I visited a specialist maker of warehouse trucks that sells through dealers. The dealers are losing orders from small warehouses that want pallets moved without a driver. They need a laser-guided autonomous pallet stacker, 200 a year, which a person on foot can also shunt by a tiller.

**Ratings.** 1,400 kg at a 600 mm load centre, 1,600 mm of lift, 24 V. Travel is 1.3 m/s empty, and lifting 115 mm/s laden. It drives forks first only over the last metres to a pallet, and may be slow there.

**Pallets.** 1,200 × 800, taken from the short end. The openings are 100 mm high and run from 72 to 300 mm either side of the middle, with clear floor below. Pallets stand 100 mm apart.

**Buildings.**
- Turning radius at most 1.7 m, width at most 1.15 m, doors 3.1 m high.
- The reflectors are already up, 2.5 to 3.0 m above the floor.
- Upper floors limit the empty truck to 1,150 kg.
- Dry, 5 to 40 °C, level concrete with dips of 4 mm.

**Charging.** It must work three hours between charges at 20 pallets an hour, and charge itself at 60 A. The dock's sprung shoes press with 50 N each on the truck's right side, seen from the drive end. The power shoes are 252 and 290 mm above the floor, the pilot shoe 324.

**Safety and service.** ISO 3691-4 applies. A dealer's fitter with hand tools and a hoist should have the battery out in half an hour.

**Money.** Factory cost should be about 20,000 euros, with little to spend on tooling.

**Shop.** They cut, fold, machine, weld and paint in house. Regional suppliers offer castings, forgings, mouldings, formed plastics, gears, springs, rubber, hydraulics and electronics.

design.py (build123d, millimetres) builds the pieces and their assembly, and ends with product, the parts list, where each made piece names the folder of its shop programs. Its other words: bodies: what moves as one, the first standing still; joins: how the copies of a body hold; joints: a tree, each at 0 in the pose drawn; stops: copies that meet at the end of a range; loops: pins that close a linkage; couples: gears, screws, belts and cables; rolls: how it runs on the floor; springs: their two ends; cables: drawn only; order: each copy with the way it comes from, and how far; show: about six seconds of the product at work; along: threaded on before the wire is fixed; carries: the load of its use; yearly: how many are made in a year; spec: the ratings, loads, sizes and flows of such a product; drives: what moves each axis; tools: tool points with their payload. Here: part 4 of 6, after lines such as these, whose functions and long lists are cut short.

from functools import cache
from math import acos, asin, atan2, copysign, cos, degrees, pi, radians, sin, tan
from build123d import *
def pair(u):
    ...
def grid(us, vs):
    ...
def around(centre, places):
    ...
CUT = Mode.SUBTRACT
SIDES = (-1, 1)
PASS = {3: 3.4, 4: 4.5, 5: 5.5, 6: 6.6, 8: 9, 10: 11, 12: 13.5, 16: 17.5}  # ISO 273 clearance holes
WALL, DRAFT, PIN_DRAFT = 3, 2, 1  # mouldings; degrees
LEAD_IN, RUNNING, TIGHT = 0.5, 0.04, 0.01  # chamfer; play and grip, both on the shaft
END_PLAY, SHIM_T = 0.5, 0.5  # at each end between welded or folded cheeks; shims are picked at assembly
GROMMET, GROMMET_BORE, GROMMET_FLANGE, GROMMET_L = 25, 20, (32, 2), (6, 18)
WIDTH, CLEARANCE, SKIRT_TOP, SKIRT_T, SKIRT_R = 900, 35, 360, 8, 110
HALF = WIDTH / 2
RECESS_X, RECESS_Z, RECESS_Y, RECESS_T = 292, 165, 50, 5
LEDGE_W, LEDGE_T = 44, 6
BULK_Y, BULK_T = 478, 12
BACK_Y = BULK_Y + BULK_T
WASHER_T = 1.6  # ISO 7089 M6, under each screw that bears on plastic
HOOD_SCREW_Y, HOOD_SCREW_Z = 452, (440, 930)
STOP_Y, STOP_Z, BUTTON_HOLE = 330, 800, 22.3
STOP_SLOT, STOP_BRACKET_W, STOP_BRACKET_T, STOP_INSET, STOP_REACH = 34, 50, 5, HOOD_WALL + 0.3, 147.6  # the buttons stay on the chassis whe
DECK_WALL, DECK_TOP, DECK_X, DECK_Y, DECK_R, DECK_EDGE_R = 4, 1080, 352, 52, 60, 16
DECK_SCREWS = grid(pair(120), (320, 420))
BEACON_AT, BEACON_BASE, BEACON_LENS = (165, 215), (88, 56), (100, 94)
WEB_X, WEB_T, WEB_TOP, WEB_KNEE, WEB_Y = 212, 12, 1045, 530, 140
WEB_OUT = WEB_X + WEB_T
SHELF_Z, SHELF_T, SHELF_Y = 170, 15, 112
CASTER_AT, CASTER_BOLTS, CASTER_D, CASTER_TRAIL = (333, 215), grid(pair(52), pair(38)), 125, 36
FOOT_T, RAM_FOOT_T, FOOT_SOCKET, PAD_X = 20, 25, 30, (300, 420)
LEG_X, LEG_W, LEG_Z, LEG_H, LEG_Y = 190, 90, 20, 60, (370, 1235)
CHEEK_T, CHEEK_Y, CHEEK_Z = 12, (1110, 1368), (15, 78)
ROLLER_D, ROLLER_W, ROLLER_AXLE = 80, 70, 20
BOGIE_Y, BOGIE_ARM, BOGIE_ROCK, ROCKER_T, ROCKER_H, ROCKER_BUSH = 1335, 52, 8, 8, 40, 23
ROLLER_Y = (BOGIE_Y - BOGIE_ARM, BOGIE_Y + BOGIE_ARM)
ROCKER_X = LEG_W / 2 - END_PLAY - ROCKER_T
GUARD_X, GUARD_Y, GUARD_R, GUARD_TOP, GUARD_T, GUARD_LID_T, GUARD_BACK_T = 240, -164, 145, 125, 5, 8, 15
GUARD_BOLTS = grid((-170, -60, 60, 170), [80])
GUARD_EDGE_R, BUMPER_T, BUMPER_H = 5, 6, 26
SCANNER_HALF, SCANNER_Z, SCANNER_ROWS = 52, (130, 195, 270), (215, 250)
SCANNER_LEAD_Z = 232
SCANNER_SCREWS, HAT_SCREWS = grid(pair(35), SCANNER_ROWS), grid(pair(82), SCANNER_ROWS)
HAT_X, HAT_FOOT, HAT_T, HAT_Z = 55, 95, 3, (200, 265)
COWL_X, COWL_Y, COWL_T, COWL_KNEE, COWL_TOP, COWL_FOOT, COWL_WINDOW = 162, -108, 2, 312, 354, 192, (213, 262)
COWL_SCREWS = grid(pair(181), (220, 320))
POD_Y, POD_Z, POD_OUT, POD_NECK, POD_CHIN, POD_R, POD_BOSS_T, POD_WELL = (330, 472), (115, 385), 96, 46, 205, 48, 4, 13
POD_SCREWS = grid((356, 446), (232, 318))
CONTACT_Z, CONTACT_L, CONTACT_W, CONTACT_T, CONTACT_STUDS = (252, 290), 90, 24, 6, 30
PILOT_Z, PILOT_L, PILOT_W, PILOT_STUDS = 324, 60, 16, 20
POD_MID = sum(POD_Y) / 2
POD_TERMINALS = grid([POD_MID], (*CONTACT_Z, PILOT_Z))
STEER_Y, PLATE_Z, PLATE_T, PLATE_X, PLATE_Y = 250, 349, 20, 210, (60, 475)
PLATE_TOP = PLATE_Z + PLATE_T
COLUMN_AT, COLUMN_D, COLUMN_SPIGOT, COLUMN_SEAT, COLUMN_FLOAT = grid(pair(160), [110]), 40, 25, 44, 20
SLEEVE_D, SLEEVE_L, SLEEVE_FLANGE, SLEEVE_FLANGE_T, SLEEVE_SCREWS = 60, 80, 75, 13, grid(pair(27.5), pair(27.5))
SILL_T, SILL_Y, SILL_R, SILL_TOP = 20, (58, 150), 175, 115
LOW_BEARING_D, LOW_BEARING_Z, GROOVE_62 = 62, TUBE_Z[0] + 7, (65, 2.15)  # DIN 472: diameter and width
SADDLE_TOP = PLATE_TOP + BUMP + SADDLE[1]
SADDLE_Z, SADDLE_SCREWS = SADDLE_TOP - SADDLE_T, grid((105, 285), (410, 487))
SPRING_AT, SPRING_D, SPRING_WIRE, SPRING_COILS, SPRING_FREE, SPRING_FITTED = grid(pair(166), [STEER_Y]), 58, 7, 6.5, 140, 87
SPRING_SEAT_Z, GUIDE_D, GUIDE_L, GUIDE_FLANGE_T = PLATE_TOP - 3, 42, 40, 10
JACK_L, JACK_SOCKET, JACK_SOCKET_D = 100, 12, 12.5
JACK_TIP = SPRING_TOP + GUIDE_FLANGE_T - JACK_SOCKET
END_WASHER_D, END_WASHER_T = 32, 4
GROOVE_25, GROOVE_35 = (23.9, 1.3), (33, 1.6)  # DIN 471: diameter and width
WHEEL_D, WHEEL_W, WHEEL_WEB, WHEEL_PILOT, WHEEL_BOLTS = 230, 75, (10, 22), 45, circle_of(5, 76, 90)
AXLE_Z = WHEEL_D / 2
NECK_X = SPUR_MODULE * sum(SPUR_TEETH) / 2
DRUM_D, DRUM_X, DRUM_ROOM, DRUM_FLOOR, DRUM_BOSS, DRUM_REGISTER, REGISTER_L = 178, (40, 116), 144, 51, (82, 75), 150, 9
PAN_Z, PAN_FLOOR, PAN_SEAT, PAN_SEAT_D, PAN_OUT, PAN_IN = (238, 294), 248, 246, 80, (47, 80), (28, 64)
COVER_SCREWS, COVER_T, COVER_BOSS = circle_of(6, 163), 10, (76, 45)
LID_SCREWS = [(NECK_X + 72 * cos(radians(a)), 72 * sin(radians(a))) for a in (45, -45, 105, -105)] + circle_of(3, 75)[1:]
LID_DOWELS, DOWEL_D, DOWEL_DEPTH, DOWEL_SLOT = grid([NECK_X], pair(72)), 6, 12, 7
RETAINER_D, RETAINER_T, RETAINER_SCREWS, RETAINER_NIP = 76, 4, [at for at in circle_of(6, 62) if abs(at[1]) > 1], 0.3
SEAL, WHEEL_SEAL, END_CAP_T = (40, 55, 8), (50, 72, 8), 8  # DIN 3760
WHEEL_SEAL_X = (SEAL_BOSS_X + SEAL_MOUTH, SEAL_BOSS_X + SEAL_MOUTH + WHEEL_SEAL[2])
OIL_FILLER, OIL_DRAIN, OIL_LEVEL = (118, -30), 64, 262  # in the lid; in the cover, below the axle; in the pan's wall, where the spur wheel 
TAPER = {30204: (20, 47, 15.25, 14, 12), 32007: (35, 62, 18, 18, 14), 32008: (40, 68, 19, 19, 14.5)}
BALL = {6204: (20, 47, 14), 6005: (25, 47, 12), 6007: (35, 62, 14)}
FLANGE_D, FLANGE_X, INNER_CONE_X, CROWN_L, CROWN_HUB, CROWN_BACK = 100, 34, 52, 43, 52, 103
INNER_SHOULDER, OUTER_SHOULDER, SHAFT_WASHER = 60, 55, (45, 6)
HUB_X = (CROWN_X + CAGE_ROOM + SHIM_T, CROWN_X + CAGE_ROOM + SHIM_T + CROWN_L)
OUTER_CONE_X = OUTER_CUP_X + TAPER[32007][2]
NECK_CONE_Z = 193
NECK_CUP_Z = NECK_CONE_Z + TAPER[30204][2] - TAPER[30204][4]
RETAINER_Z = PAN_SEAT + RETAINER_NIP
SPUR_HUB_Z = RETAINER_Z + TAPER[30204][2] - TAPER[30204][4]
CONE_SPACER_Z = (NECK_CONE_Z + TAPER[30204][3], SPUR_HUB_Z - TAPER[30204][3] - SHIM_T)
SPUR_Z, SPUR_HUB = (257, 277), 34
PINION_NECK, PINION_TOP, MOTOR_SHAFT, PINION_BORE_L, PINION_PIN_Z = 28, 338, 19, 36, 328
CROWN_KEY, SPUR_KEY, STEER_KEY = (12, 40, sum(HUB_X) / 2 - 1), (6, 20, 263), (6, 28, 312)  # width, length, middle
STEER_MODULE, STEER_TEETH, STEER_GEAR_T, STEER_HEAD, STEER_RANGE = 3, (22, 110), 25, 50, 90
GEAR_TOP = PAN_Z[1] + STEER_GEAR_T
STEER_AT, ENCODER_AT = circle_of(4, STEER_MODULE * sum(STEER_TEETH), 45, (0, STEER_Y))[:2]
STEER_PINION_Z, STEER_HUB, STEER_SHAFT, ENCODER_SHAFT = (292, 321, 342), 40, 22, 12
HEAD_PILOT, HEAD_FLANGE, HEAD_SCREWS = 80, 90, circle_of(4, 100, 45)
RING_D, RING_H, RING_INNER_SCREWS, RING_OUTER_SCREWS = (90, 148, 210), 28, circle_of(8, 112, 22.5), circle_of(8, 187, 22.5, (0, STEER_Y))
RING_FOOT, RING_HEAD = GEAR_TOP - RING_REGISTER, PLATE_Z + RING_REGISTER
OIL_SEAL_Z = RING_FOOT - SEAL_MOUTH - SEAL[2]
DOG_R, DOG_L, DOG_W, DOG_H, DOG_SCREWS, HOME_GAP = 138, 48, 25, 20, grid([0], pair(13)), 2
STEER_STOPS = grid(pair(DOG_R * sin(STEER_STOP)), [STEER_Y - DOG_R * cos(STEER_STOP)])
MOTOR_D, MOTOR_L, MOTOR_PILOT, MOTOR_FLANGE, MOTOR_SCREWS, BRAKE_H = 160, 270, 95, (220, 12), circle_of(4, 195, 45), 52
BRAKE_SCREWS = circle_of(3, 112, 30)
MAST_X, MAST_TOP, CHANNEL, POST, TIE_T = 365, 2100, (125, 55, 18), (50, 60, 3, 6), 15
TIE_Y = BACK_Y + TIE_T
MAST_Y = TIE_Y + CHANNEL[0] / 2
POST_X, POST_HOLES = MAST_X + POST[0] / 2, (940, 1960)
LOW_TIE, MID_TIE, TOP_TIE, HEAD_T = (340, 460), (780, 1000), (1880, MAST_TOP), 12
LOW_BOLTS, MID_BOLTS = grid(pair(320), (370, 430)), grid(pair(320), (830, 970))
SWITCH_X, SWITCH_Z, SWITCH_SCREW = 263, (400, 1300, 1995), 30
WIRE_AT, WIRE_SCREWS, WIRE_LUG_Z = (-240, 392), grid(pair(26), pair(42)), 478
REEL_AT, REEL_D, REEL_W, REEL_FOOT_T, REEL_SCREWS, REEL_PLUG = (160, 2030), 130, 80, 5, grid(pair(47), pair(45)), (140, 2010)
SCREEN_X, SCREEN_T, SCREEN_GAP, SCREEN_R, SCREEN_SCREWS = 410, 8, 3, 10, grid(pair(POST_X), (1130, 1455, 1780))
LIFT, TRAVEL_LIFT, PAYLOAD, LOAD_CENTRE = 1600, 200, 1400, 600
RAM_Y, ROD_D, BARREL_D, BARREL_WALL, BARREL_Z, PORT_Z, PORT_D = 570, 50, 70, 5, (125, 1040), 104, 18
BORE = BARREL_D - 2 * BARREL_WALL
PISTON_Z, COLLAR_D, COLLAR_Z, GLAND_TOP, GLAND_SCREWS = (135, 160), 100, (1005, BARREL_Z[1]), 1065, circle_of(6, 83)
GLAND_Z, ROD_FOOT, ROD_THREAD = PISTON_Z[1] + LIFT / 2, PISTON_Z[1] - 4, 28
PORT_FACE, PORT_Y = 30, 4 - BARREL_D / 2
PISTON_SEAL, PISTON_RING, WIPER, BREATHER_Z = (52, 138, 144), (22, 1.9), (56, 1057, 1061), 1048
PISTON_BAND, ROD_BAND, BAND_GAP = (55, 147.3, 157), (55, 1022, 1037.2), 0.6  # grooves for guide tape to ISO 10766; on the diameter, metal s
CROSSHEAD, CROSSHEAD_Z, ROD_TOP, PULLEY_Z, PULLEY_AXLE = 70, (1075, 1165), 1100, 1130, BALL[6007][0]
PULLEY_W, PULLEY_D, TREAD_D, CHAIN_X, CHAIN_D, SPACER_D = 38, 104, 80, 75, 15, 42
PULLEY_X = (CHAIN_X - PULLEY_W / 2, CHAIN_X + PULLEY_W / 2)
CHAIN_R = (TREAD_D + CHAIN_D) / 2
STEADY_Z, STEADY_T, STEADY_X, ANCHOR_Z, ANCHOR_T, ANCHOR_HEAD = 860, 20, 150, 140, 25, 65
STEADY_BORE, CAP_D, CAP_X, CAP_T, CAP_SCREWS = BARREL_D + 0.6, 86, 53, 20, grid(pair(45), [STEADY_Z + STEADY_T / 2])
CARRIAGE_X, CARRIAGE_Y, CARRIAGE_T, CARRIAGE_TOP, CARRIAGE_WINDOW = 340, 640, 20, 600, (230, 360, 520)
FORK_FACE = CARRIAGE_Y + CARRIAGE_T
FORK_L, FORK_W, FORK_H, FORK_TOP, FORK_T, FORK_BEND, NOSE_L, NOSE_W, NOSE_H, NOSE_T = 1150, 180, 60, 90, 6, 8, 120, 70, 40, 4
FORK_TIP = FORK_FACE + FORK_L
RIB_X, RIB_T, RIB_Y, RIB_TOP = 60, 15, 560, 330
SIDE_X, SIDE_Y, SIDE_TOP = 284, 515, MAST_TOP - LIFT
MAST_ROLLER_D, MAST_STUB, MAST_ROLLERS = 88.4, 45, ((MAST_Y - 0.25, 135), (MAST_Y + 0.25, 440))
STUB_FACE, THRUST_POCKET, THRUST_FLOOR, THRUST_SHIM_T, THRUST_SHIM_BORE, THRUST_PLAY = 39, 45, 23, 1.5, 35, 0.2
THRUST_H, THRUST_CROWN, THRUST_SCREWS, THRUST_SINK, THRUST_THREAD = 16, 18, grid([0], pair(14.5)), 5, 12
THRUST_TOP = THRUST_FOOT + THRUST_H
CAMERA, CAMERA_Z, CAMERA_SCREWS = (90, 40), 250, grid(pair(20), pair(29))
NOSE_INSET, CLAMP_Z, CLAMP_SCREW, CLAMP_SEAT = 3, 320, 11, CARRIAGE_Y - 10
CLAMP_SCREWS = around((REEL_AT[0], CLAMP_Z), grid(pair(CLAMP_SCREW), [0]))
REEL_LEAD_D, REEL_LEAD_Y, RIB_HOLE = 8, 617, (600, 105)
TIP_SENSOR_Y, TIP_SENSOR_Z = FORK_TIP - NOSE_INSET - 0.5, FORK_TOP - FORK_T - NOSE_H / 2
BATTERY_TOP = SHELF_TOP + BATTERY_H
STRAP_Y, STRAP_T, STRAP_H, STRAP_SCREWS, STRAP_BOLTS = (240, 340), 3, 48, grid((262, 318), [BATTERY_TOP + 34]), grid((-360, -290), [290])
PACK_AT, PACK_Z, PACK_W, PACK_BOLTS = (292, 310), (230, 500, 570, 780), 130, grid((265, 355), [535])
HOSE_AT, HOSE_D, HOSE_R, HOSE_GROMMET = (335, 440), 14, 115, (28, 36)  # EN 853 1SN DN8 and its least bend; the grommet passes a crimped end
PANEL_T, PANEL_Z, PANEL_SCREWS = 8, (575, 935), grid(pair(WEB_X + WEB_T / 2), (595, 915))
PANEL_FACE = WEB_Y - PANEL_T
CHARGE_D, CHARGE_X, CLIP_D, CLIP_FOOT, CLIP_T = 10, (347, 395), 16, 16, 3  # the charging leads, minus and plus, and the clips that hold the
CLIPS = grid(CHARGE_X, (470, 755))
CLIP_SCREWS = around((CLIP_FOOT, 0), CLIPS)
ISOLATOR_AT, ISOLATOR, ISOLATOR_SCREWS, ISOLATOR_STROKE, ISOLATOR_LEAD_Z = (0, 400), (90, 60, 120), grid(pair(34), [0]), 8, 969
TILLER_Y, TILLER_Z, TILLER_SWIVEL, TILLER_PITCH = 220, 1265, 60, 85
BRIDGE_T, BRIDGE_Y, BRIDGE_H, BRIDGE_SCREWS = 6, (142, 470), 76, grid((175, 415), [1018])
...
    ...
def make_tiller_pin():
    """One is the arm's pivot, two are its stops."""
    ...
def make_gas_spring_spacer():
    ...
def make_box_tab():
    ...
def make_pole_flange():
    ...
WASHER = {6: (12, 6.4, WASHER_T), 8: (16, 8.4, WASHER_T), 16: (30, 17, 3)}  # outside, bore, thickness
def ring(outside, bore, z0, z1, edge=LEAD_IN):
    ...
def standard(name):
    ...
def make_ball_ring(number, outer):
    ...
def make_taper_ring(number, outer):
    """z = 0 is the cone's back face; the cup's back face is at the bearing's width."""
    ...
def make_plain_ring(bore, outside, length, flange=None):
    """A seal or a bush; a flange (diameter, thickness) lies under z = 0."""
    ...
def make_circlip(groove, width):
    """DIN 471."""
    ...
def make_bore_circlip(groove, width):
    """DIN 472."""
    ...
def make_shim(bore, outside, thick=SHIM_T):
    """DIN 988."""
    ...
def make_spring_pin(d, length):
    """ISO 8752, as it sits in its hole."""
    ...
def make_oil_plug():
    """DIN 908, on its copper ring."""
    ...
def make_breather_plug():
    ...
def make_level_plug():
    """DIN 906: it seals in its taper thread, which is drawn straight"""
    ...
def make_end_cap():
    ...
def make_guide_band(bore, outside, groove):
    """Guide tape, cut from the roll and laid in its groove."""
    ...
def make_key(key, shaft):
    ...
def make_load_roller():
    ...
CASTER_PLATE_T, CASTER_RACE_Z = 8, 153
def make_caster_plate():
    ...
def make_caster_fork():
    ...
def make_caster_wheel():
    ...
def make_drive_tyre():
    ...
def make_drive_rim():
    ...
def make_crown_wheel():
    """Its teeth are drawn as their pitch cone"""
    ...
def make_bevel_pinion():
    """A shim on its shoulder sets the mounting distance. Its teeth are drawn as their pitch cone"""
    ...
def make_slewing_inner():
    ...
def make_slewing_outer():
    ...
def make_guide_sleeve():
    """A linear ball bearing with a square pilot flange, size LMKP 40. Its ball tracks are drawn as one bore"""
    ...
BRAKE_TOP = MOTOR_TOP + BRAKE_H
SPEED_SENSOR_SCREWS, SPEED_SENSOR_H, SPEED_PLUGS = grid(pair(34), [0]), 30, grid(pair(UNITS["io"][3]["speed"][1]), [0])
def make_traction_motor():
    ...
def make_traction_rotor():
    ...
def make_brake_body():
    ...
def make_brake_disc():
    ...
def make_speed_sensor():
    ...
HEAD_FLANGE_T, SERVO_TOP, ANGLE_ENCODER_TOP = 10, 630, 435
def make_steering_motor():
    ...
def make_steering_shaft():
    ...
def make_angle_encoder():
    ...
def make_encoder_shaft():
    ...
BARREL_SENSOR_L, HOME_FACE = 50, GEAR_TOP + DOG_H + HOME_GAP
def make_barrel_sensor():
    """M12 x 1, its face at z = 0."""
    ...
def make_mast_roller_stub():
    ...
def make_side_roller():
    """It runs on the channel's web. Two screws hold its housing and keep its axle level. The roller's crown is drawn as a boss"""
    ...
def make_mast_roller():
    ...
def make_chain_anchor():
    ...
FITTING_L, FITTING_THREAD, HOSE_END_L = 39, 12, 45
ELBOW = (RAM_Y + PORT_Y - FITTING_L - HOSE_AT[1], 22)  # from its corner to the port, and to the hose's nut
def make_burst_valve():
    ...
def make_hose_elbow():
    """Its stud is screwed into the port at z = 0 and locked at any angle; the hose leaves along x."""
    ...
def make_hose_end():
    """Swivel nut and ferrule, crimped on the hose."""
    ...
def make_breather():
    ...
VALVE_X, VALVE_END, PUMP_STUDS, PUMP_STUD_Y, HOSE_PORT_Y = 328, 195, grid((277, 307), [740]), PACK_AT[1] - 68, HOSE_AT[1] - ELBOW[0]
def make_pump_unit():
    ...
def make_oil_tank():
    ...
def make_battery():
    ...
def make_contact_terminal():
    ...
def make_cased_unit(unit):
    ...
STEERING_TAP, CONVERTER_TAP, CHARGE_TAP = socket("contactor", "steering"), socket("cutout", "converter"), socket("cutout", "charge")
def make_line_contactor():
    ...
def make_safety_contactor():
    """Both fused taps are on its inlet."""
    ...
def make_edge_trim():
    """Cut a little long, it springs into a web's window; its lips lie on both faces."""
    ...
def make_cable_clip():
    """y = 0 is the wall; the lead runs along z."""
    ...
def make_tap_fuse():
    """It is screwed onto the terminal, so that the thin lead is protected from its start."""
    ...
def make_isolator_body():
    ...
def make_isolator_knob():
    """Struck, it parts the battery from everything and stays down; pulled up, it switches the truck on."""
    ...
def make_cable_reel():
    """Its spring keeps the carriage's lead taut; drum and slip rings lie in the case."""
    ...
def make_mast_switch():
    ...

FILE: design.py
def make_height_encoder():
    x, z = WIRE_AT
    with BuildPart() as encoder:
        block(x - 33, x + 33, TIE_Y, TIE_Y + 4, z - 49, z + 49)
        extrude(oblong(front(TIE_Y + 48), x - 33, x + 33, z - 33, z + 33, 10), 48)
        rounds("x", 14, x, x + 33 + SOCKET_L, [(WIRE_END[1], z)])
        rounds("z", 8, z, z + 45, [WIRE_END])
        holes("y", PASS[4], TIE_Y, TIE_Y + 4, around(WIRE_AT, WIRE_SCREWS))
    return encoder.part


def make_lead_clamp():
    """It takes the reel's pull."""
    screws = grid(pair(CLAMP_SCREW), [0])
    with BuildPart() as clamp:
        block(-CLAMP_SCREW - 7, CLAMP_SCREW + 7, REEL_LEAD_Y - 7, CARRIAGE_Y, -10, 10)
        holes("z", REEL_LEAD_D, -10, 10, [(0, REEL_LEAD_Y)])
        holes("y", PASS[5], RAM_Y, CARRIAGE_Y, screws)
        holes("y", 10, RAM_Y, CLAMP_SEAT, screws)
    return clamp.part


CAMERA_PLUG = (36, CARRIAGE_Y - 8, CAMERA_Z - CAMERA[1] / 2 - 5)


def make_pallet_camera():
    w, h = CAMERA[0] / 2, CAMERA[1] / 2
    with BuildPart() as camera:
        extrude(oblong(front(FORK_FACE - 2), -w, w, CAMERA_Z - h, CAMERA_Z + h, 4), CARRIAGE_T + 14)
        block(-28, 28, CARRIAGE_Y - 6, CARRIAGE_Y, CAMERA_Z - h - 16, CAMERA_Z + h + 16)
        rounds("z", 10, CAMERA_Z, CAMERA_PLUG[2], [CAMERA_PLUG[:2]])
        holes("y", PASS[5], CARRIAGE_Y - 6, CARRIAGE_Y, around((0, CAMERA_Z), CAMERA_SCREWS))
        holes("y", 16, FORK_FACE - 4, FORK_FACE, grid((-26, 0, 26), [CAMERA_Z]))
    return camera.part


# ---------------------------------------------------------------- bought units that show

def make_bumper_edge():
    with BuildPart() as edge:
        extrude(bent(level(CLEARANCE), guard_line(BUMPER_T), BUMPER_T, GUARD_R), BUMPER_H)
    return edge.part


def make_safety_scanner():
    _, low, high = SCANNER_Z
    with BuildPart() as scanner:
        extrude(oblong(level(low), 1 - SCANNER_HALF, SCANNER_HALF - 1, -2 * SCANNER_HALF, 0, 8), high - low)
        rounds("y", 14, 0, SOCKET_L, [(0, SCANNER_LEAD_Z)])
        holes("y", 5, -10, 0, SCANNER_SCREWS)
    return scanner.part


def make_scanner_window():
    """It hangs under the scanner; the scan plane is 145 above the floor."""
    low, high, _ = SCANNER_Z
    with BuildPart() as window:
        revolve(outline(Plane.XZ, [(0, low), (SCANNER_HALF - 2, low, 4), (SCANNER_HALF - 2, low + 8), (SCANNER_HALF - 10, high - 14), (SCANNER_HALF - 4, high - 10), (SCANNER_HALF - 4, high), (0, high)]), Axis.Z)
    return window.part


BUTTON_L, BUTTON_THREAD, BUTTON_NUT = 44, 18, 6


@cache
def make_panel_button(cap, high, key=False):
    """For a hole of 22.3; z = 0 is the panel's face."""
    with BuildPart() as button:
        turned([(19, -BUTTON_L, -BUTTON_THREAD), (22, -BUTTON_THREAD, 0), (CONTROL_D - 4, 0, 4), (24, 4, high - 4), (cap, high - 4, high)], edge=1)
        if key:
            block(-14, 14, -2, 2, high, high + 14)
    return button.part


STOP_L, STOP_THREAD, STOP_BODY = 20, 12, 19


def make_stop_button():
    """The shallow kind, whose lead leaves at the side: the battery rises past it."""
    with BuildPart() as button:
        turned([(STOP_BODY, -STOP_L, -STOP_THREAD), (22, -STOP_THREAD, 0), (30, 0, 8), (18, 8, 14), (CONTROL_D, 14, 26)], edge=0)
        fillet(button.edges().sort_by(Axis.Z)[-1], 9)
    return button.part


def make_button_nut():
    with BuildPart() as nut:
        ring(30, 22, 0, BUTTON_NUT)
    return nut.part


HEAD_BUTTON_L = 22


def make_head_button():
    with BuildPart() as button:
        turned([(10, -HEAD_BUTTON_L, -14), (12, -14, 0), (18, 0, 2.5), (13, 2.5, 5)])
    return button.part


THROTTLE_PLUG = (THROTTLE_AT[0] + 18, THROTTLE_AT[1] - 4)


def make_throttle_body():
    y, z = THROTTLE_AT
    with BuildPart() as body:
        block(-22, 22, y - 12, y + 12, z - 13, z + 13)
        block(-22, 22, THROTTLE_SEAT, THROTTLE_SEAT + 3, THROTTLE_SCREWS[0][1] - 6, z)
        rounds("y", 10, y, THROTTLE_PLUG[0], [(0, THROTTLE_PLUG[1])])
        holes("x", 8.1, -22, 22, [THROTTLE_AT])
        holes("y", 3.9, THROTTLE_SEAT, THROTTLE_SEAT + 3, THROTTLE_SCREWS)
    return body.part


def make_throttle_shaft():
    with BuildPart() as shaft:
        turned([(8, *pair(THROTTLE_X[1] - 6))])
        for side in SIDES:
            block(3, 5, -4, 4, side * THROTTLE_X[0], side * THROTTLE_X[1], CUT)
    return shaft.part


def make_throttle_wing():
    half = (THROTTLE_X[1] - THROTTLE_X[0]) / 2
    with BuildPart() as wing:
        extrude(outline(flank(0), [(15, -14, 13), (15, 15, 13), (-15, 15, 13), (-32, -22, 4), (-24, -28, 4), (-6, -14, 8)]), half, both=True)
        fillet(wing.faces().filter_by(Axis.X).edges(), 3)
        holes("x", 8.05, -half, half)
        block(-half, half, -4, 4, -5, -3.05)
        holes("z", 4, -20, 0)
    return wing.part


PAD_STEM_END = HEAD_TOP - 12


def make_belly_switch():
    """It carries the pad on a pin, and springs it back."""
    (y, z), crown = PAD_PIN, HEAD_TOP
    with BuildPart() as switch:
        turned([(12, PAD_STEM_END, crown), (24, crown, crown + 2.5)], edge=0)
        extrude(outline(flank(0), [(0, crown), (y + 4, crown), (y + 4, z + 4, 3), (y - 4, z + 4, 3), (y - 4, crown + 2.5), (0, crown + 2.5)]), KNUCKLE_X, both=True)
        rounds("x", 4, *pair(PAD_HALF - 20), [PAD_PIN])
    return switch.part


def make_belly_pad():
    """Pressed against the operator, it swings in, and the truck reverses."""
    (low, top), under, inside = PAD_Z, HEAD_TOP + 5, -HEAD_FLAT - PAD_GAP
    with BuildPart() as pad:
        extrude(outline(flank(0), [(inside, low), (inside, under, 3), (30, under), (30, top, 8), (inside - 14, top, 24), (inside - 10, low, 6)]), PAD_HALF, both=True)
        extrude(oblong(front(0), -PAD_HALF, PAD_HALF, low, top, 16), 2 * HEAD_FLAT, both=True, mode=Mode.INTERSECT)
        block(-KNUCKLE_X - 0.2, KNUCKLE_X + 0.2, PAD_PIN[0] - 5, PAD_PIN[0] + 5, HEAD_TOP, top, CUT)
        holes("x", 4.1, *pair(PAD_HALF - 19.8), [PAD_PIN])
    return pad.part


def make_gas_rod():
    with BuildPart() as rod:
        rounds("x", 20, -5, 5)
        rounds("z", 8, 0, 125)
        holes("x", ARM_PIN + 0.1, -5, 5)
    return rod.part


def make_gas_barrel():
    with BuildPart() as barrel:
        rounds("x", 18, -5, 5)
        rounds("z", 9, 0, 13)
        turned([(18, 12, 105)])
        holes("z", 8.1, 16, 105)
        holes("x", GAS_PIN_D + 0.1, -5, 5)
    return barrel.part


ANGLE_SENSOR_Z, HUB_SCREW_Z = (SPINDLE_END + 10, BRIDGE_TOP - BRIDGE_T), SPINDLE_END + 5


def make_swivel_sensor():
    low, high = ANGLE_SENSOR_Z
    with BuildPart() as sensor:
        turned([(60, low, high - 3), (88, high - 3, high)], [(SENSOR_HUB + 0.4, low, high)])
        rounds("x", 13, 25, 30 + SOCKET_L, [(0, low + 11)])
        holes("z", PASS[4], high - 3, high, ANGLE_SCREWS)
    return sensor.part


def make_swivel_sensor_hub():
    with BuildPart() as hub:
        ring(SENSOR_HUB, SENSOR_BORE, SPINDLE_END, ANGLE_SENSOR_Z[1] - 1)
        holes("y", 4, -SENSOR_HUB, 0, [(0, HUB_SCREW_Z)])
    return hub.part


BEACON_THREAD = (76, 10)


def make_beacon_base():
    d, high = BEACON_BASE
    with BuildPart() as base:
        turned([(d, 0, high)], edge=2)
        holes("z", BEACON_THREAD[0], 4, high)
        holes("z", PASS[5], 0, 4, around((-BEACON_AT[0], -BEACON_AT[1]), BEACON_SCREWS))
    return base.part


@cache
def make_lens(d, high, crown, spigot=None):
    with BuildPart() as lens:
        revolve(outline(Plane.XZ, [(0, 0), (d / 2, 0, 2), (d / 2 - 1, high, crown), (0, high)]), Axis.Z)
        if spigot:
            rounds("z", spigot[0], -spigot[1], 0)
    return lens.part


LAMP_STUD = 16


def make_lamp_base():
    with BuildPart() as base:
        turned([(22, -LAMP_STUD, 0), (LAMP_D, 0, LAMP_BASE)], edge=1)
    return base.part


def make_horn():
    """z = 0 is the panel's inner face; the threaded nose, with the sound's mouth, goes through it."""
    with BuildPart() as horn:
        turned([(22, -HORN_NOSE, 0), (HORN_D, 0, HORN_H), (13, HORN_H, HORN_H + SOCKET_L)])
        holes("z", 14, -HORN_NOSE, 0)
    return horn.part


DISPLAY_T, DISPLAY_BACK = 5, BOX_Y + 35


def make_display_case():
    window = lambda size, y, radius: oblong(front(y), *pair(size[0] / 2), DISPLAY_Z - size[1] / 2, DISPLAY_Z + size[1] / 2, radius)
    with BuildPart() as display:
        extrude(window(DISPLAY, BOX_Y, 6), DISPLAY_T)
        extrude(window([v - 1 for v in DISPLAY_CUT], DISPLAY_BACK, 4), DISPLAY_BACK - BOX_Y)
        extrude(window(DISPLAY_GLASS, BOX_Y - 2, 3), DISPLAY_T, mode=CUT)
        rounds("y", 13, DISPLAY_BACK, DISPLAY_BACK + SOCKET_L, [(-60, DISPLAY_Z)])
        holes("y", PASS[3], BOX_Y - DISPLAY_T, BOX_Y, DISPLAY_SCREWS)
    return display.part


def make_display_glass():
    w, h = DISPLAY_GLASS
    with BuildPart() as glass:
        extrude(oblong(front(BOX_Y - 2), *pair(w / 2), DISPLAY_Z - h / 2, DISPLAY_Z + h / 2, 3), 2)
    return glass.part


NAV_Z = POLE_TOP + POLE_FLANGE_T


def make_navigation_scanner():
    side, high = NAV
    with BuildPart() as scanner:
        extrude(oblong(level(0), *pair(side / 2), *pair(side / 2), 14), high)
        chamfer(scanner.faces().sort_by(Axis.Z)[-1].edges(), 6)
        holes("z", 6, 0, 13, POLE_SCREWS)
        holes("z", 30.1, high - 20, high)
    return scanner.part


def make_navigation_head():
    d, high = NAV_HEAD
    with BuildPart() as head:
        turned([(30, -19.9, 0.5), (d, 0.5, high)], edge=2)
        block(-14, 14, -d, 6 - d / 2, 14, high - 14, CUT)
    return head.part


AERIAL_STUD = 14


def make_aerial():
    d, high = AERIAL
    with BuildPart() as aerial:
        turned([(12, -AERIAL_STUD, 0), (d, 0, high)], edge=0)
        fillet(aerial.edges().sort_by(Axis.Z)[-1], d / 2 - 2)
    return aerial.part


# ---------------------------------------------------------------- places that the assembly shares

UNIT = Pos(0, STEER_Y, 0)
AXLE = UNIT * Pos(0, 0, AXLE_Z) * Rot(0, 90, 0) * Rot(0, 0, 180)  # z along the wheel's axle, x up
NECK = UNIT * Pos(NECK_X, 0, 0)
RAM = Pos(0, RAM_Y, 0)
TILLER = Pos(0, TILLER_Y, 0)
PITCH_PIN = Pos(0, TILLER_Y, TILLER_Z)
UPSIDE_DOWN = Rot(180, 0, 0)
TURNED_OVER = Rot(0, 180, 0)
ROLLERS = grid(pair(LEG_X), ROLLER_Y)
ROLLER_AXLES = toward("+x", [(x, y, ROLLER_D / 2) for x, y in ROLLERS])
BOGIE_AXLES = on("+x", -LEG_X, [(BOGIE_Y, ROLLER_D / 2)]) + on("+x", LEG_X, [(BOGIE_Y, ROLLER_D / 2)])
ROCKERS = [Pos(x + u, BOGIE_Y, ROLLER_D / 2) for x in pair(LEG_X) for u in pair(ROCKER_X + ROCKER_T / 2)]
ROLLER_ENDS = [axle * flip for axle in ROLLER_AXLES for flip in (UPSIDE_DOWN, Pos())]
CASTERS = [Pos(x, CASTER_AT[1], 0) for x in pair(CASTER_AT[0])]
HOOD_SCREWS = [hood_flank(side, HOOD_SCREW_Y, z).location for side in SIDES for z in HOOD_SCREW_Z]
STOP_BUTTONS = [hood_flank(side, STOP_Y, STOP_Z).location * Pos(0, 0, -STOP_INSET) * Rot(0, 0, 90 - 90 * side) for side in SIDES]
MAST_STUBS = outward(SIDE_X + CARRIAGE_T, MAST_ROLLERS)
ANCHORS = [(x, RAM_Y + side * CHAIN_R, z, t) for side, z, t in ((-1, STEADY_Z, STEADY_T), (1, ANCHOR_Z, ANCHOR_T)) for x in pair(CHAIN_X)]
PULLEYS = outward(0, [(RAM_Y, PULLEY_Z)])
PULLEY_BEARINGS = [at * Pos(0, 0, x) for at in PULLEYS for x in (PULLEY_X[0], PULLEY_X[1] - BALL[6007][2])]
PUMP_MID = sum(PACK_Z[1:3]) / 2
ELBOWS = [slanted((0, HOSE_AT[1] + ELBOW[0], PORT_Z), (0, -1, 0), (1, 0, 0)).location, slanted((HOSE_AT[0], HOSE_PORT_Y, PUMP_MID), (0, 1, 0), (0, 0, -1)).location]
HOSE_ENDS = [at * Pos(ELBOW[1], 0, ELBOW[0]) * Rot(0, 90, 0) for at in ELBOWS]
HOSE_MOUTHS = [(at * Pos(0, 0, HOSE_END_L)).position for at in HOSE_ENDS]
TIP_SENSORS = grid(pair(LEG_X), [TIP_SENSOR_Z])
HEAD_BUTTON_PLACES = [PITCH_PIN * at for at in on("+y", HEAD_FLAT, HEAD_BUTTONS)]
CONTROL_PLACES = on("-y", BOX_Y, CONTROLS)
LAMPS = on("+z", BOX_Z[1], grid(pair(LAMP_X), [POLE_Y]))
BOARD_Y, ZONE_FACE = BACK_Y - BOARD_LIFT, 0.5 - ARM[0] / 2
WINGS = [PITCH_PIN * Pos(x, *THROTTLE_AT) for x in pair(sum(THROTTLE_X) / 2)]
GAS_WAY = Vector(0, GAS_TOP[0] - GAS_FOOT[0], GAS_TOP[1] - GAS_FOOT[1]).normalized()


def meshed(at):
    """A small steering wheel at that place, turned so that its teeth lie in the gaps of the large one."""
    bearing = degrees(atan2(at[1] - STEER_Y, at[0]))
    return Pos(*at, 0) * Rot(0, 0, bearing + 180 + (bearing * STEER_TEETH[1] + 180) / STEER_TEETH[0])


PINION, ENCODER = meshed(STEER_AT), meshed(ENCODER_AT)

if __name__ == "__main__":
    ledge, web, shelf, leg, cheek, gusset, pad, tab = make_ledge(), make_web(), make_shelf(), make_leg(), make_leg_cheek(), make_leg_gusset(), make_mast_pad(), make_hood_tab()
    axle, washer, roller, contact = make_roller_axle(), make_roller_washer(), make_load_roller(), make_contact_bar()
    caster_plate, caster_fork, caster_wheel = make_caster_plate(), make_caster_fork(), make_caster_wheel()
    column, sleeve, saddle, rocker, stop_bracket = make_guide_column(), make_guide_sleeve(), make_spring_saddle(), make_bogie_rocker(), make_stop_bracket()
    guide, spring, end_washer, sensor = make_spring_guide(), make_drive_spring(), make_end_washer(), make_barrel_sensor()
    channel, post, side_plate, fork, rib, nose = make_mast_channel(), make_cable_post(), make_carriage_side(), make_fork(), make_fork_rib(), make_fork_nose()
    anchor_block, anchor, stub, mast_roller, pulley, switch = make_anchor_block(), make_chain_anchor(), make_mast_roller_stub(), make_mast_roller(), make_chain_pulley(), make_mast_switch()
    side_roller, side_shim = make_side_roller(), make_shim(THRUST_SHIM_BORE, THRUST_POCKET, THRUST_SHIM_T)
    spacer, wing, head_button, stop_button, button_nut = make_gas_spring_spacer(), make_throttle_wing(), make_head_button(), make_stop_button(), make_button_nut()
    pulley_spacer, elbow, hose_end, terminal, tiller_pin = make_pulley_spacer(), make_hose_elbow(), make_hose_end(), make_contact_terminal(), make_tiller_pin()

    crown_key, neck_shim, tap_fuse, bearing_spacer = make_key(CROWN_KEY, TAPER[32008][0]), make_shim(TAPER[30204][0], 28), make_tap_fuse(), make_bearing_spacer()
    box_tab, pole_flange, lamp_base = make_box_tab(), make_pole_flange(), make_lamp_base()
    tube, tube_circlip, bridge_shim, edge_trim, clip = make_guide_tube(), make_bore_circlip(*GROOVE_62), make_bridge_shim(), make_edge_trim(), make_cable_clip()
    shaft_ends = [NECK * Pos(0, 0, SPUR_Z[1]), PINION * Pos(0, 0, STEER_PINION_Z[0]) * UPSIDE_DOWN]
    column_ends = on("-z", SILL_TOP - SILL_T, COLUMN_AT)
    neck_bearings = [NECK * Pos(0, 0, NECK_CONE_Z), NECK * Pos(0, 0, SPUR_HUB_Z) * UPSIDE_DOWN]
    inner_bearing, outer_bearing = AXLE * Pos(0, 0, INNER_CONE_X), AXLE * Pos(0, 0, OUTER_CONE_X) * UPSIDE_DOWN
    tiller_bearings = [TILLER * Pos(0, 0, z) for z in (BRIDGE_TOP, TILLER_NECK - BALL[6005][2])]
    cover_screws, screen_screws = [*HOOD_SCREWS, *on("+z", DECK_TOP, DECK_SCREWS)], on("-y", BACK_Y - SCREEN_T, SCREEN_SCREWS)
    contact_screws, pod_screws = on("-x", HALF + POD_OUT - WALL, POD_STUDS), on("+x", HALF + POD_BOSS_T, POD_SCREWS)
    short_grommet, long_grommet = (make_plain_ring(GROMMET_BORE, GROMMET + 0.4, length, GROMMET_FLANGE) for length in GROMMET_L)
    assembly = Compound(children=[
        make_bulkhead(),  # Bulkhead-1
        make_skirt(),  # Skirt-1
        make_recess_panel(),  # Recess panel-1
        *[Pos(0, 0, SKIRT_TOP - LEDGE_T / 2) * flip * ledge for flip in (TURNED_OVER, Pos())],  # Ledge
        *[Pos(x, 0, 0) * web for x in (-WEB_OUT, WEB_X)],  # Web
        *[Pos(0, 0, SHELF_Z + SHELF_T / 2) * flip * shelf for flip in (TURNED_OVER, Pos())],  # Shelf
        *[Pos(x, 0, 0) * leg for x in pair(LEG_X)],  # Leg
        *[Pos(x + u, 0, 0) * cheek for u in pair((LEG_W + CHEEK_T) / 2) for x in pair(LEG_X)],  # Leg cheek
        *[Pos(x, 0, 0) * gusset for x in pair(LEG_X)],  # Leg gusset
        make_ram_foot(),  # Ram foot-1
        *[Pos(x, 0, 0) * pad for x in pair(sum(PAD_X) / 2)],  # Mast pad
        *[at * tab for at in HOOD_SCREWS],  # Hood tab
        *[at * stop_bracket for at in STOP_BUTTONS],  # Stop bracket
        make_guide_sill(),  # Guide sill-1
        *[at * rocker for at in ROCKERS],  # Bogie rocker
        *[at * Rot(0, 90, 0) * Pos(0, 0, -ROCKER_T / 2) * make_plain_ring(ROLLER_AXLE + 0.03, ROCKER_BUSH + 0.03, ROCKER_T) for at in ROCKERS],  # Rocker bush
        *[at * Pos(0, y, (ROLLER_AXLE - RUNNING / 2) / 2 + 10) * standard("Rocker set screw") for at in ROCKERS for y in pair(BOGIE_ARM)],  # Rocker set screw
        *[at * axle for at in ROLLER_AXLES + BOGIE_AXLES],  # Roller axle
        *[at * roller for at in ROLLER_AXLES],  # Load roller
        *[at * Pos(0, 0, ROLLER_W / 2 - BALL[6204][2]) * make_ball_ring(6204, False) for at in ROLLER_ENDS],  # Roller inner ring
        *[at * Pos(0, 0, ROLLER_W / 2 - BALL[6204][2]) * make_ball_ring(6204, True) for at in ROLLER_ENDS],  # Roller outer ring
        *[at * Pos(0, 0, ROLLER_W / 2) * washer for at in ROLLER_ENDS],  # Roller washer
        *[Pos(x + u, BOGIE_Y, (ROLLER_D + ROLLER_AXLE - RUNNING / 2) / 2 + 25) * standard("Axle set screw") for u in pair((LEG_W + CHEEK_T) / 2) for x in pair(LEG_X)],  # Axle set screw
        *[at * caster_plate for at in CASTERS],  # Caster plate
        *[at * caster_fork for at in CASTERS],  # Caster fork
        *[at * Pos(0, CASTER_TRAIL, CASTER_D / 2) * Rot(0, 90, 0) * caster_wheel for at in CASTERS],  # Caster wheel
        *[caster * at * standard("Caster bolt") for caster in CASTERS for at in on("-z", SHELF_Z - CASTER_PLATE_T, CASTER_BOLTS)],  # Caster bolt
        make_guard_band(),  # Guard band-1
        make_guard_top(),  # Guard top-1
        make_guard_back(),  # Guard back-1
        make_bumper_edge(),  # Bumper edge-1
        *[at * standard("Guard bolt") for at in on("+y", SKIRT_T, GUARD_BOLTS)],  # Guard bolt
        make_scanner_bracket(),  # Scanner bracket-1
        make_safety_scanner(),  # Safety scanner-1
        Pos(0, -SCANNER_HALF, 0) * make_scanner_window(),  # Scanner window-1
        make_scanner_cowl(),  # Scanner cowl-1
        *[at * standard("Scanner screw") for at in on("+y", HAT_T, SCANNER_SCREWS)],  # Scanner screw
        *[at * standard("Hat screw") for at in on("-y", RECESS_Y - HAT_T, HAT_SCREWS)],  # Hat screw
        *[at * standard("Cowl screw") for at in on("-y", RECESS_Y - COWL_T, COWL_SCREWS)],  # Cowl screw
        Pos(HALF, 0, 0) * make_charging_pod(),  # Charging pod-1
        *[at * contact for at in on("+x", HALF + POD_OUT, grid([POD_MID], CONTACT_Z))],  # Contact bar
        on("+x", HALF + POD_OUT, [(POD_MID, PILOT_Z)])[0] * make_pilot_bar(),  # Pilot bar-1
        *[at * terminal for at in on("-x", HALF + POD_OUT, POD_TERMINALS)],  # Contact terminal
        *[at * standard("Pod washer") for at in contact_screws + pod_screws],  # Pod washer
        *[at * Pos(0, 0, WASHER_T) * standard("Contact screw") for at in contact_screws],  # Contact screw
        *[at * Pos(0, 0, WASHER_T) * standard("Pod screw") for at in pod_screws],  # Pod screw
        make_drive_plate(),  # Drive plate-1
        *[Pos(*at, 0) * sleeve for at in COLUMN_AT],  # Guide sleeve
        *[at * standard("Sleeve screw") for at in on("+z", PLATE_TOP + SLEEVE_FLANGE_T, GUIDE_SCREWS)],  # Sleeve screw
        *[Pos(*at, 0) * tube for at in COLUMN_AT],  # Guide tube
        *[Pos(*at, LOW_BEARING_Z) * make_plain_ring(COLUMN_D + RUNNING, LOW_BEARING_D - TIGHT, SLEEVE_L) for at in COLUMN_AT],  # Lower guide bearing
        *[Pos(*at, LOW_BEARING_Z - GROOVE_62[1] + 0.1) * tube_circlip for at in COLUMN_AT],  # Tube circlip
        *[Pos(*at, 0) * column for at in COLUMN_AT],  # Guide column
        *[Pos(x, SADDLE_MID, SADDLE_TOP) * flip * saddle for x, flip in zip(pair(WEB_X), (UPSIDE_DOWN, TURNED_OVER))],  # Spring saddle
        *[at * standard("Saddle screw") for at in outward(WEB_OUT, SADDLE_SCREWS)],  # Saddle screw
        *[Pos(*at, 0) * guide for at in SPRING_AT],  # Spring guide
        *[Pos(*at, SPRING_SEAT_Z) * spring for at in SPRING_AT],  # Drive spring
        *[at * standard("Jack screw") for at in on("+z", JACK_TIP + JACK_L, SPRING_AT)],  # Jack screw
        *[at * standard("Jack nut") for at in on("+z", SADDLE_TOP, SPRING_AT)],  # Jack nut
        *[at * standard("Guide washer") for at in on("+z", SADDLE_TOP, COLUMN_AT)],  # Guide washer
        *[at * standard("Guide bolt") for at in on("+z", SADDLE_TOP + WASHER[16][2], COLUMN_AT)],  # Guide bolt
        *[at * Pos(0, 0, END_WASHER_T) * standard("Column bolt") for at in column_ends],  # Column bolt
        *[at * end_washer for at in shaft_ends + column_ends],  # End washer
        AXLE * Pos(0, 0, OUTER_CONE_X) * make_shaft_washer(),  # Shaft washer-1
        AXLE * Pos(0, 0, OUTER_CONE_X + SHAFT_WASHER[1]) * standard("Shaft bolt"),  # Shaft bolt-1
        *[at * Pos(0, 0, END_WASHER_T) * standard("Shaft bolt") for at in shaft_ends],  # Shaft bolt
        UNIT * make_gear_case(),  # Gear case-1
        AXLE * make_case_cover(),  # Case cover-1
        AXLE * Pos(0, 0, COVER_RING_X) * standard("Cover O-ring"),  # Cover O-ring-1
        AXLE * Pos(-OIL_DRAIN, 0, DRUM_X[1] + COVER_T) * make_oil_plug(),  # Oil plug-1
        UNIT * Pos(*OIL_FILLER, GEAR_TOP) * make_breather_plug(),  # Breather plug-1
        NECK * Pos(PAN_OUT[1] - 0.5, 0, OIL_LEVEL) * Rot(0, 90, 0) * make_level_plug(),  # Level plug-1
        AXLE * Pos(0, 0, DRUM_X[1] + COVER_BOSS[1] - END_CAP_T) * make_end_cap(),  # End cap-1
        *[at * standard("Cover screw") for at in on("+x", DRUM_X[1] + COVER_T, around((STEER_Y, AXLE_Z), COVER_SCREWS))],  # Cover screw
        UNIT * Pos(0, 0, OIL_SEAL_Z) * make_plain_ring(SEAL[0], SEAL[1] + 0.3, SEAL[2]),  # Oil seal-1
        AXLE * Pos(0, 0, WHEEL_SEAL_X[0]) * make_plain_ring(WHEEL_SEAL[0], WHEEL_SEAL[1] + 0.3, WHEEL_SEAL[2]),  # Wheel seal-1
        AXLE * make_wheel_shaft(),  # Wheel shaft-1
        inner_bearing * make_taper_ring(32008, False),  # Inner wheel cone-1
        inner_bearing * make_taper_ring(32008, True),  # Inner wheel cup-1
        outer_bearing * make_taper_ring(32007, False),  # Outer wheel cone-1
        outer_bearing * make_taper_ring(32007, True),  # Outer wheel cup-1
        AXLE * make_wheel_spacer(),  # Wheel spacer-1
        AXLE * Pos(0, 0, HUB_X[1]) * make_shim(TAPER[32007][0], 45),  # Wheel shim-1
        AXLE * make_crown_spacer(),  # Crown spacer-1
        AXLE * Pos(0, 0, HUB_X[0] - SHIM_T) * make_shim(TAPER[32008][0], 50),  # Crown shim-1
        AXLE * make_crown_wheel(),  # Crown wheel-1
        *[AXLE * Rot(0, 0, turn) * crown_key for turn in (0, 180)],  # Crown key
        AXLE * make_drive_rim(),  # Drive rim-1
        AXLE * make_drive_tyre(),  # Drive tyre-1
        *[AXLE * at * standard("Wheel bolt") for at in on("-z", WHEEL_WEB[0], WHEEL_BOLTS)],  # Wheel bolt
        NECK * make_bevel_pinion(),  # Bevel pinion-1
        *[at * make_taper_ring(30204, False) for at in neck_bearings],  # Neck cone
        *[at * make_taper_ring(30204, True) for at in neck_bearings],  # Neck cup
        NECK * Pos(0, 0, NECK_CUP_Z + TAPER[30204][4]) * make_cup_spacer(),  # Cup spacer-1
        NECK * make_cone_spacer(),  # Cone spacer-1
        *[NECK * Pos(0, 0, z) * neck_shim for z in (CONE_SPACER_Z[1], NECK_CONE_Z - SHIM_T)],  # Neck shim
        NECK * Pos(0, 0, RETAINER_Z) * make_cup_retainer(),  # Cup retainer-1
        *[NECK * at * standard("Retainer screw") for at in on("+z", RETAINER_Z + RETAINER_T, RETAINER_SCREWS)],  # Retainer screw
        NECK * make_spur_wheel(),  # Spur wheel-1
        NECK * make_key(SPUR_KEY, TAPER[30204][0]),  # Spur key-1
        UNIT * make_steering_gear(),  # Steering gear-1
        *[UNIT * at * standard("Lid screw") for at in on("+z", GEAR_TOP - 9, LID_SCREWS)],  # Lid screw
        *[UNIT * at * standard("Lid dowel") for at in on("+z", PAN_Z[1] - 10, LID_DOWELS)],  # Lid dowel
        UNIT * Pos(0, -DOG_R, GEAR_TOP) * make_steering_dog(),  # Steering dog-1
        *[UNIT * at * standard("Dog screw") for at in on("+z", GEAR_TOP + DOG_H - 9, around((0, -DOG_R), DOG_SCREWS))],  # Dog screw
        UNIT * make_slewing_inner(),  # Slewing inner ring-1
        UNIT * make_slewing_outer(),  # Slewing outer ring-1
        *[UNIT * at * standard("Inner ring screw") for at in on("+z", RING_FOOT + RING_H - 9, RING_INNER_SCREWS)],  # Inner ring screw
        *[at * standard("Outer ring screw") for at in on("+z", PLATE_TOP - 9, RING_OUTER_SCREWS)],  # Outer ring screw
        *[at * standard("Steering stop") for at in on("-z", PLATE_Z, STEER_STOPS)],  # Steering stop
        Pos(0, STEER_Y - DOG_R, HOME_FACE) * sensor,  # Home switch-1
        Pos(0, STEER_Y - DOG_R, PLATE_TOP) * standard("Home switch nut"),  # Home switch nut-1
        UNIT * make_traction_motor(),  # Traction motor-1
        UNIT * make_traction_rotor(),  # Traction rotor-1
        UNIT * make_motor_pinion(),  # Motor pinion-1
        UNIT * Pos(-SEAL[0] / 2, 0, PINION_PIN_Z) * Rot(0, 90, 0) * make_spring_pin(6, SEAL[0]),  # Pinion pin-1
        *[UNIT * at * standard("Motor screw") for at in on("+z", PLATE_TOP + MOTOR_FLANGE[1], MOTOR_SCREWS)],  # Motor screw
        UNIT * make_brake_body(),  # Brake-1
        UNIT * make_brake_disc(),  # Brake disc-1
        *[UNIT * at * standard("Brake screw") for at in on("+z", BRAKE_TOP, BRAKE_SCREWS)],  # Brake screw
        UNIT * make_speed_sensor(),  # Speed sensor-1
        *[UNIT * at * standard("Speed sensor screw") for at in on("+z", BRAKE_TOP + 3, SPEED_SENSOR_SCREWS)],  # Speed sensor screw
        Pos(*STEER_AT, 0) * make_steering_motor(),  # Steering motor-1
        PINION * make_steering_shaft(),  # Steering shaft-1
        PINION * make_steering_pinion(),  # Steering pinion-1
        PINION * make_key(STEER_KEY, STEER_SHAFT),  # Steering key-1
        Pos(*ENCODER_AT, 0) * make_angle_encoder(),  # Steering encoder-1
        ENCODER * make_encoder_shaft(),  # Encoder shaft-1
        ENCODER * make_encoder_gear(),  # Encoder gear-1
        ENCODER * Pos(ENCODER_SHAFT / 2 - 1 + 12, 0, ENCODER_SCREW_Z) * Rot(0, 90, 0) * standard("Encoder set screw"),  # Encoder set screw-1
        *[at * standard("Gear head screw") for at in on("+z", PLATE_TOP + HEAD_FLANGE_T, around(STEER_AT, HEAD_SCREWS) + around(ENCODER_AT, HEAD_SCREWS))],  # Gear head screw
        *[Pos(side * MAST_X, MAST_Y, 0) * Rot(0, 0, side * 90) * channel for side in SIDES],  # Mast channel
        *[Pos(x, BACK_Y + POST[1] / 2, 0) * post for x in pair(POST_X)],  # Cable post
        make_lower_tie(),  # Lower tie-1
        make_middle_tie(),  # Middle tie-1
        make_top_tie(),  # Top tie-1
        make_switch_rail(),  # Switch rail-1
        make_ram_steady(),  # Ram steady-1
        RAM * make_steady_cap(),  # Steady cap-1
        *[at * standard("Cap screw") for at in on("+y", RAM_Y + CAP_T, CAP_SCREWS)],  # Cap screw
        make_cable_reel(),  # Cable reel-1
        *[at * standard("Reel screw") for at in on("+y", TIE_Y + REEL_FOOT_T, around(REEL_AT, REEL_SCREWS))],  # Reel screw
        make_mast_screen(),  # Mast screen-1
        *[at * Pos(0, 0, WASHER_T) * standard("Screen screw") for at in screen_screws],  # Screen screw
        make_mast_head(),  # Mast head-1
        *[at * standard("Mast bolt") for at in on("-y", BULK_Y, LOW_BOLTS + MID_BOLTS)],  # Mast bolt
        *[at * standard("Mast head bolt") for at in on("+z", MAST_TOP + HEAD_T, MAST_HEAD_BOLTS)],  # Mast head bolt
        *[Pos(SWITCH_X, 0, z) * switch for z in SWITCH_Z],  # Mast switch
        *[at * standard("Switch screw") for z in SWITCH_Z for at in on("+y", TIE_Y + 6, switch_screws(z))],  # Switch screw
        make_height_encoder(),  # Height encoder-1
        *[at * standard("Height encoder screw") for at in on("+y", TIE_Y + 4, around(WIRE_AT, WIRE_SCREWS))],  # Height encoder screw
        make_carriage_plate(),  # Carriage plate-1
        *[Pos(x, 0, 0) * side_plate for x in pair(SIDE_X + CARRIAGE_T / 2)],  # Carriage side
        *[Pos(x, 0, 0) * fork for x in pair(LEG_X)],  # Fork
        *[Pos(x + u, 0, 0) * rib for x in pair(LEG_X) for u in pair(RIB_X + RIB_T / 2)],  # Fork rib
        *[Pos(x, 0, 0) * nose for x in pair(LEG_X)],  # Fork nose
        *[Pos(x, 0, 0) * anchor_block for x in pair(CHAIN_X)],  # Anchor block
        make_wire_lug(),  # Wire lug-1
        *[at * stub for at in MAST_STUBS],  # Mast roller stub
        *[at * mast_roller for at in MAST_STUBS],  # Mast roller
        *[at * Pos(0, 0, THRUST_FLOOR) * side_shim for at in MAST_STUBS],  # Side roller shim
        *[at * side_roller for at in MAST_STUBS],  # Side roller
        *[at * Pos(*hole, THRUST_TOP - THRUST_SINK) * standard("Side roller screw") for at in MAST_STUBS for hole in THRUST_SCREWS],  # Side roller screw
        *[Pos(SIDE_X, SIDE_Y + 13, SWITCH_Z[0] - lift) * Rot(0, -90, 0) * standard("Switch magnet") for lift in (0, TRAVEL_LIFT)],  # Switch magnet
        make_pallet_camera(),  # Pallet camera-1
        *[at * standard("Camera screw") for at in on("-y", CARRIAGE_Y - 6, around((0, CAMERA_Z), CAMERA_SCREWS))],  # Camera screw
        make_cased_unit("hub"),  # Sensor hub-1
        *[at * standard("Hub screw") for at in on("-y", CARRIAGE_Y - UNIT_FLANGE, ears("hub"))],  # Hub screw
        Pos(REEL_AT[0], 0, CLAMP_Z) * make_lead_clamp(),  # Lead clamp-1
        *[at * standard("Clamp screw") for at in on("-y", CLAMP_SEAT, CLAMP_SCREWS)],  # Clamp screw
        *[at * sensor for at in on("-y", TIP_SENSOR_Y, TIP_SENSORS)],  # Tip sensor
        *[at * standard("Tip sensor nut") for at in on("-y", FORK_TIP - NOSE_INSET - NOSE_T, TIP_SENSORS)],  # Tip sensor nut
        RAM * make_ram_base(),  # Ram base-1
        RAM * make_ram_barrel(),  # Ram barrel-1
        RAM * make_ram_collar(),  # Ram collar-1
        RAM * make_ram_gland(),  # Ram gland-1
        Pos(0, RAM_Y - COLLAR_D / 2, BREATHER_Z) * Rot(90, 0, 0) * make_breather(),  # Breather-1
        RAM * make_guide_band(ROD_D + 0.04, ROD_BAND[0], ROD_BAND),  # Rod band-1
        RAM * Pos(0, 0, WIPER[1]) * make_plain_ring(ROD_D, WIPER[0], WIPER[2] - WIPER[1]),  # Rod wiper-1
        *[RAM * at * standard("Gland screw") for at in on("+z", GLAND_TOP, GLAND_SCREWS)],  # Gland screw
        Pos(0, RAM_Y + PORT_Y, PORT_Z) * Rot(90, 0, 0) * make_burst_valve(),  # Burst valve-1
        *[at * elbow for at in ELBOWS],  # Hose elbow
        *[at * hose_end for at in HOSE_ENDS],  # Hose end
        Pos(0, RAM_Y + FOOT_SOCKET / 2 + 25, CLEARANCE + FOOT_T / 2) * Rot(-90, 0, 0) * standard("Ram set screw"),  # Ram set screw-1
        RAM * make_ram_rod(),  # Ram rod-1
        RAM * make_ram_piston(),  # Ram piston-1
        RAM * make_guide_band(PISTON_BAND[0], BORE - 0.04, PISTON_BAND),  # Piston band-1
        RAM * Pos(0, 0, PISTON_SEAL[1] + 0.2) * make_plain_ring(PISTON_SEAL[0], BORE + 1, PISTON_SEAL[2] - PISTON_SEAL[1] - 0.4),  # Piston seal-1
        RAM * Pos(0, 0, ROD_FOOT - PISTON_RING[1] / 2) * standard("Piston O-ring"),  # Piston O-ring-1
        RAM * Pos(0, 0, PISTON_Z[0] + 13) * UPSIDE_DOWN * standard("Piston screw"),  # Piston screw-1
        RAM * make_crosshead(),  # Crosshead-1
        RAM * Pos(0, ROD_D / 2 + 10, ROD_SCREW_Z) * Rot(-90, 0, 0) * standard("Crosshead set screw"),  # Crosshead set screw-1

        RAM * Pos(0, 0, PULLEY_Z + (PULLEY_AXLE - RUNNING / 2) / 2 + 10) * standard("Crosshead set screw"),  # Crosshead set screw-2
        PULLEYS[1] * make_pulley_axle(),  # Pulley axle-1
        *[at * pulley for at in PULLEYS],  # Chain pulley
        *[at * pulley_spacer for at in PULLEYS],  # Pulley spacer
        *[at * Pos(0, 0, CHAIN_X - PULLEY_RIB / 2) * bearing_spacer for at in PULLEYS],  # Bearing spacer
        *[at * make_ball_ring(6007, False) for at in PULLEY_BEARINGS],  # Pulley inner ring
        *[at * make_ball_ring(6007, True) for at in PULLEY_BEARINGS],  # Pulley outer ring
        *[at * Pos(0, 0, PULLEY_X[1] + 0.55) * make_circlip(*GROOVE_35) for at in PULLEYS],  # Pulley circlip
        *[Pos(x, y, z + t) * anchor for x, y, z, t in ANCHORS],  # Chain anchor
        *[Pos(x, y, z) * UPSIDE_DOWN * standard("Anchor nut") for x, y, z, t in ANCHORS],  # Anchor nut
        *[Pos(x, y, z + t) * standard("Anchor lock nut") for x, y, z, t in ANCHORS],  # Anchor lock nut
        make_pump_unit(),  # Pump unit-1
        make_oil_tank(),  # Oil tank-1
        *[at * standard("Pack bolt") for at in on("+x", WEB_OUT + PACK_W, PACK_BOLTS)],  # Pack bolt
        make_battery_fence(),  # Battery fence-1
        make_battery(),  # Battery-1
        make_battery_strap(),  # Battery strap-1
        *[at * standard("Strap screw") for at in on("-x", -WEB_OUT - STRAP_T, STRAP_SCREWS) + on("+z", BATTERY_TOP + STRAP_T, STRAP_BOLTS)],  # Strap screw
        make_controller_panel(),  # Controller panel-1
        *[at * standard("Panel washer") for at in on("-y", PANEL_FACE, PANEL_SCREWS)],  # Panel washer
        *[at * standard("Panel screw") for at in on("-y", PANEL_FACE - WASHER_T, PANEL_SCREWS)],  # Panel screw
        make_cased_unit("traction"),  # Traction controller-1
        make_cased_unit("pump"),  # Pump controller-1
        make_cased_unit("fuse"),  # Main fuse-1
        make_line_contactor(),  # Line contactor-1
        make_safety_contactor(),  # Safety contactor-1
        make_cased_unit("precharge"),  # Precharge resistor-1
        make_cased_unit("charge"),  # Charge contactor-1
        Pos(CONVERTER_TAP) * tap_fuse,  # Converter fuse-1
        Pos(STEERING_TAP) * tap_fuse,  # Steering fuse-1
        Pos(CHARGE_TAP) * Rot(-90, 0, 0) * tap_fuse,  # Charge fuse-1
        *[Pos(x, BULK_Y, z) * clip for x, z in CLIPS],  # Cable clip
        *[at * standard("Clip screw") for at in on("-y", BULK_Y - CLIP_T, CLIP_SCREWS)],  # Clip screw
        *[Pos(x, 0, 0) * edge_trim for x in (-WEB_OUT, WEB_X)],  # Edge trim
        Pos(*ISOLATOR_AT, 0) * make_isolator_body(),  # Battery isolator-1
        Pos(*ISOLATOR_AT, 0) * make_isolator_knob(),  # Isolator knob-1
        *[at * standard("Isolator screw") for at in on("+z", BRIDGE_TOP, around(ISOLATOR_AT, ISOLATOR_SCREWS))],  # Isolator screw
        make_cased_unit("converter"),  # Converter-1
        make_cased_unit("steering"),  # Steering drive-1
        make_cased_unit("io"),  # Input module-1
        *[at * standard("Controller screw") for at in on("-y", PANEL_FACE - UNIT_FLANGE, ears(*ON_PANEL))],  # Controller screw
        *[at * standard("Controller screw") for at in on("+y", WEB_Y + UNIT_FLANGE, ears(*BEHIND_PANEL)) + on("-y", BULK_Y - UNIT_FLANGE, ears(*ON_BULKHEAD))],  # Controller screw
        make_hood(),  # Hood-1
        DECK_SEAT.location * make_deck(),  # Deck-1
        *[at * standard("Cover washer") for at in cover_screws + screen_screws],  # Cover washer
        *[at * Pos(0, 0, WASHER_T) * standard("Hood screw") for at in cover_screws],  # Hood screw
        *[at * stop_button for at in STOP_BUTTONS],  # Stop button
        *[at * Pos(0, 0, -STOP_BRACKET_T - BUTTON_NUT) * button_nut for at in STOP_BUTTONS],  # Button nut
        Pos(*BEACON_AT, 0) * make_beacon_foot(),  # Beacon foot-1
        Pos(*BEACON_AT, BEACON_Z) * make_beacon_base(),  # Beacon base-1
        Pos(*BEACON_AT, BEACON_Z + BEACON_BASE[1]) * make_lens(*BEACON_LENS, 26, BEACON_THREAD),  # Beacon lens-1
        *[at * standard("Beacon screw") for at in on("+z", BEACON_Z + 4, BEACON_SCREWS)],  # Beacon screw
        make_tiller_bridge(),  # Tiller bridge-1
        *[Pos(x, 0, 0) * bridge_shim for x in (-WEB_X, WEB_X - BRIDGE_SHIM_T)],  # Bridge shim
        *[at * standard("Bridge washer") for at in outward(WEB_OUT, BRIDGE_SCREWS)],  # Bridge washer
        *[at * standard("Bridge screw") for at in outward(WEB_OUT + WASHER_T, BRIDGE_SCREWS)],  # Bridge screw
        TILLER * make_swivel_sensor(),  # Swivel sensor-1
        TILLER * make_swivel_sensor_hub(),  # Swivel sensor hub-1
        TILLER * Pos(0, (RUNNING - SENSOR_HUB) / 2, HUB_SCREW_Z) * Rot(90, 0, 0) * standard("Hub set screw"),  # Hub set screw-1
        *[TILLER * at * standard("Angle sensor screw") for at in on("-z", ANGLE_SENSOR_Z[1] - 3, ANGLE_SCREWS)],  # Angle sensor screw
        TILLER * make_tiller_housing(),  # Tiller housing-1
        *[TILLER * at * standard("Housing screw") for at in on("+z", BRIDGE_TOP + TILLER_FOOT_T, TILLER_SCREWS)],  # Housing screw
        *[TILLER * at * standard("Swivel stop") for at in on("+z", TILLER_NECK, SWIVEL_STOPS)],  # Swivel stop
        *[at * make_ball_ring(6005, False) for at in tiller_bearings],  # Tiller inner ring
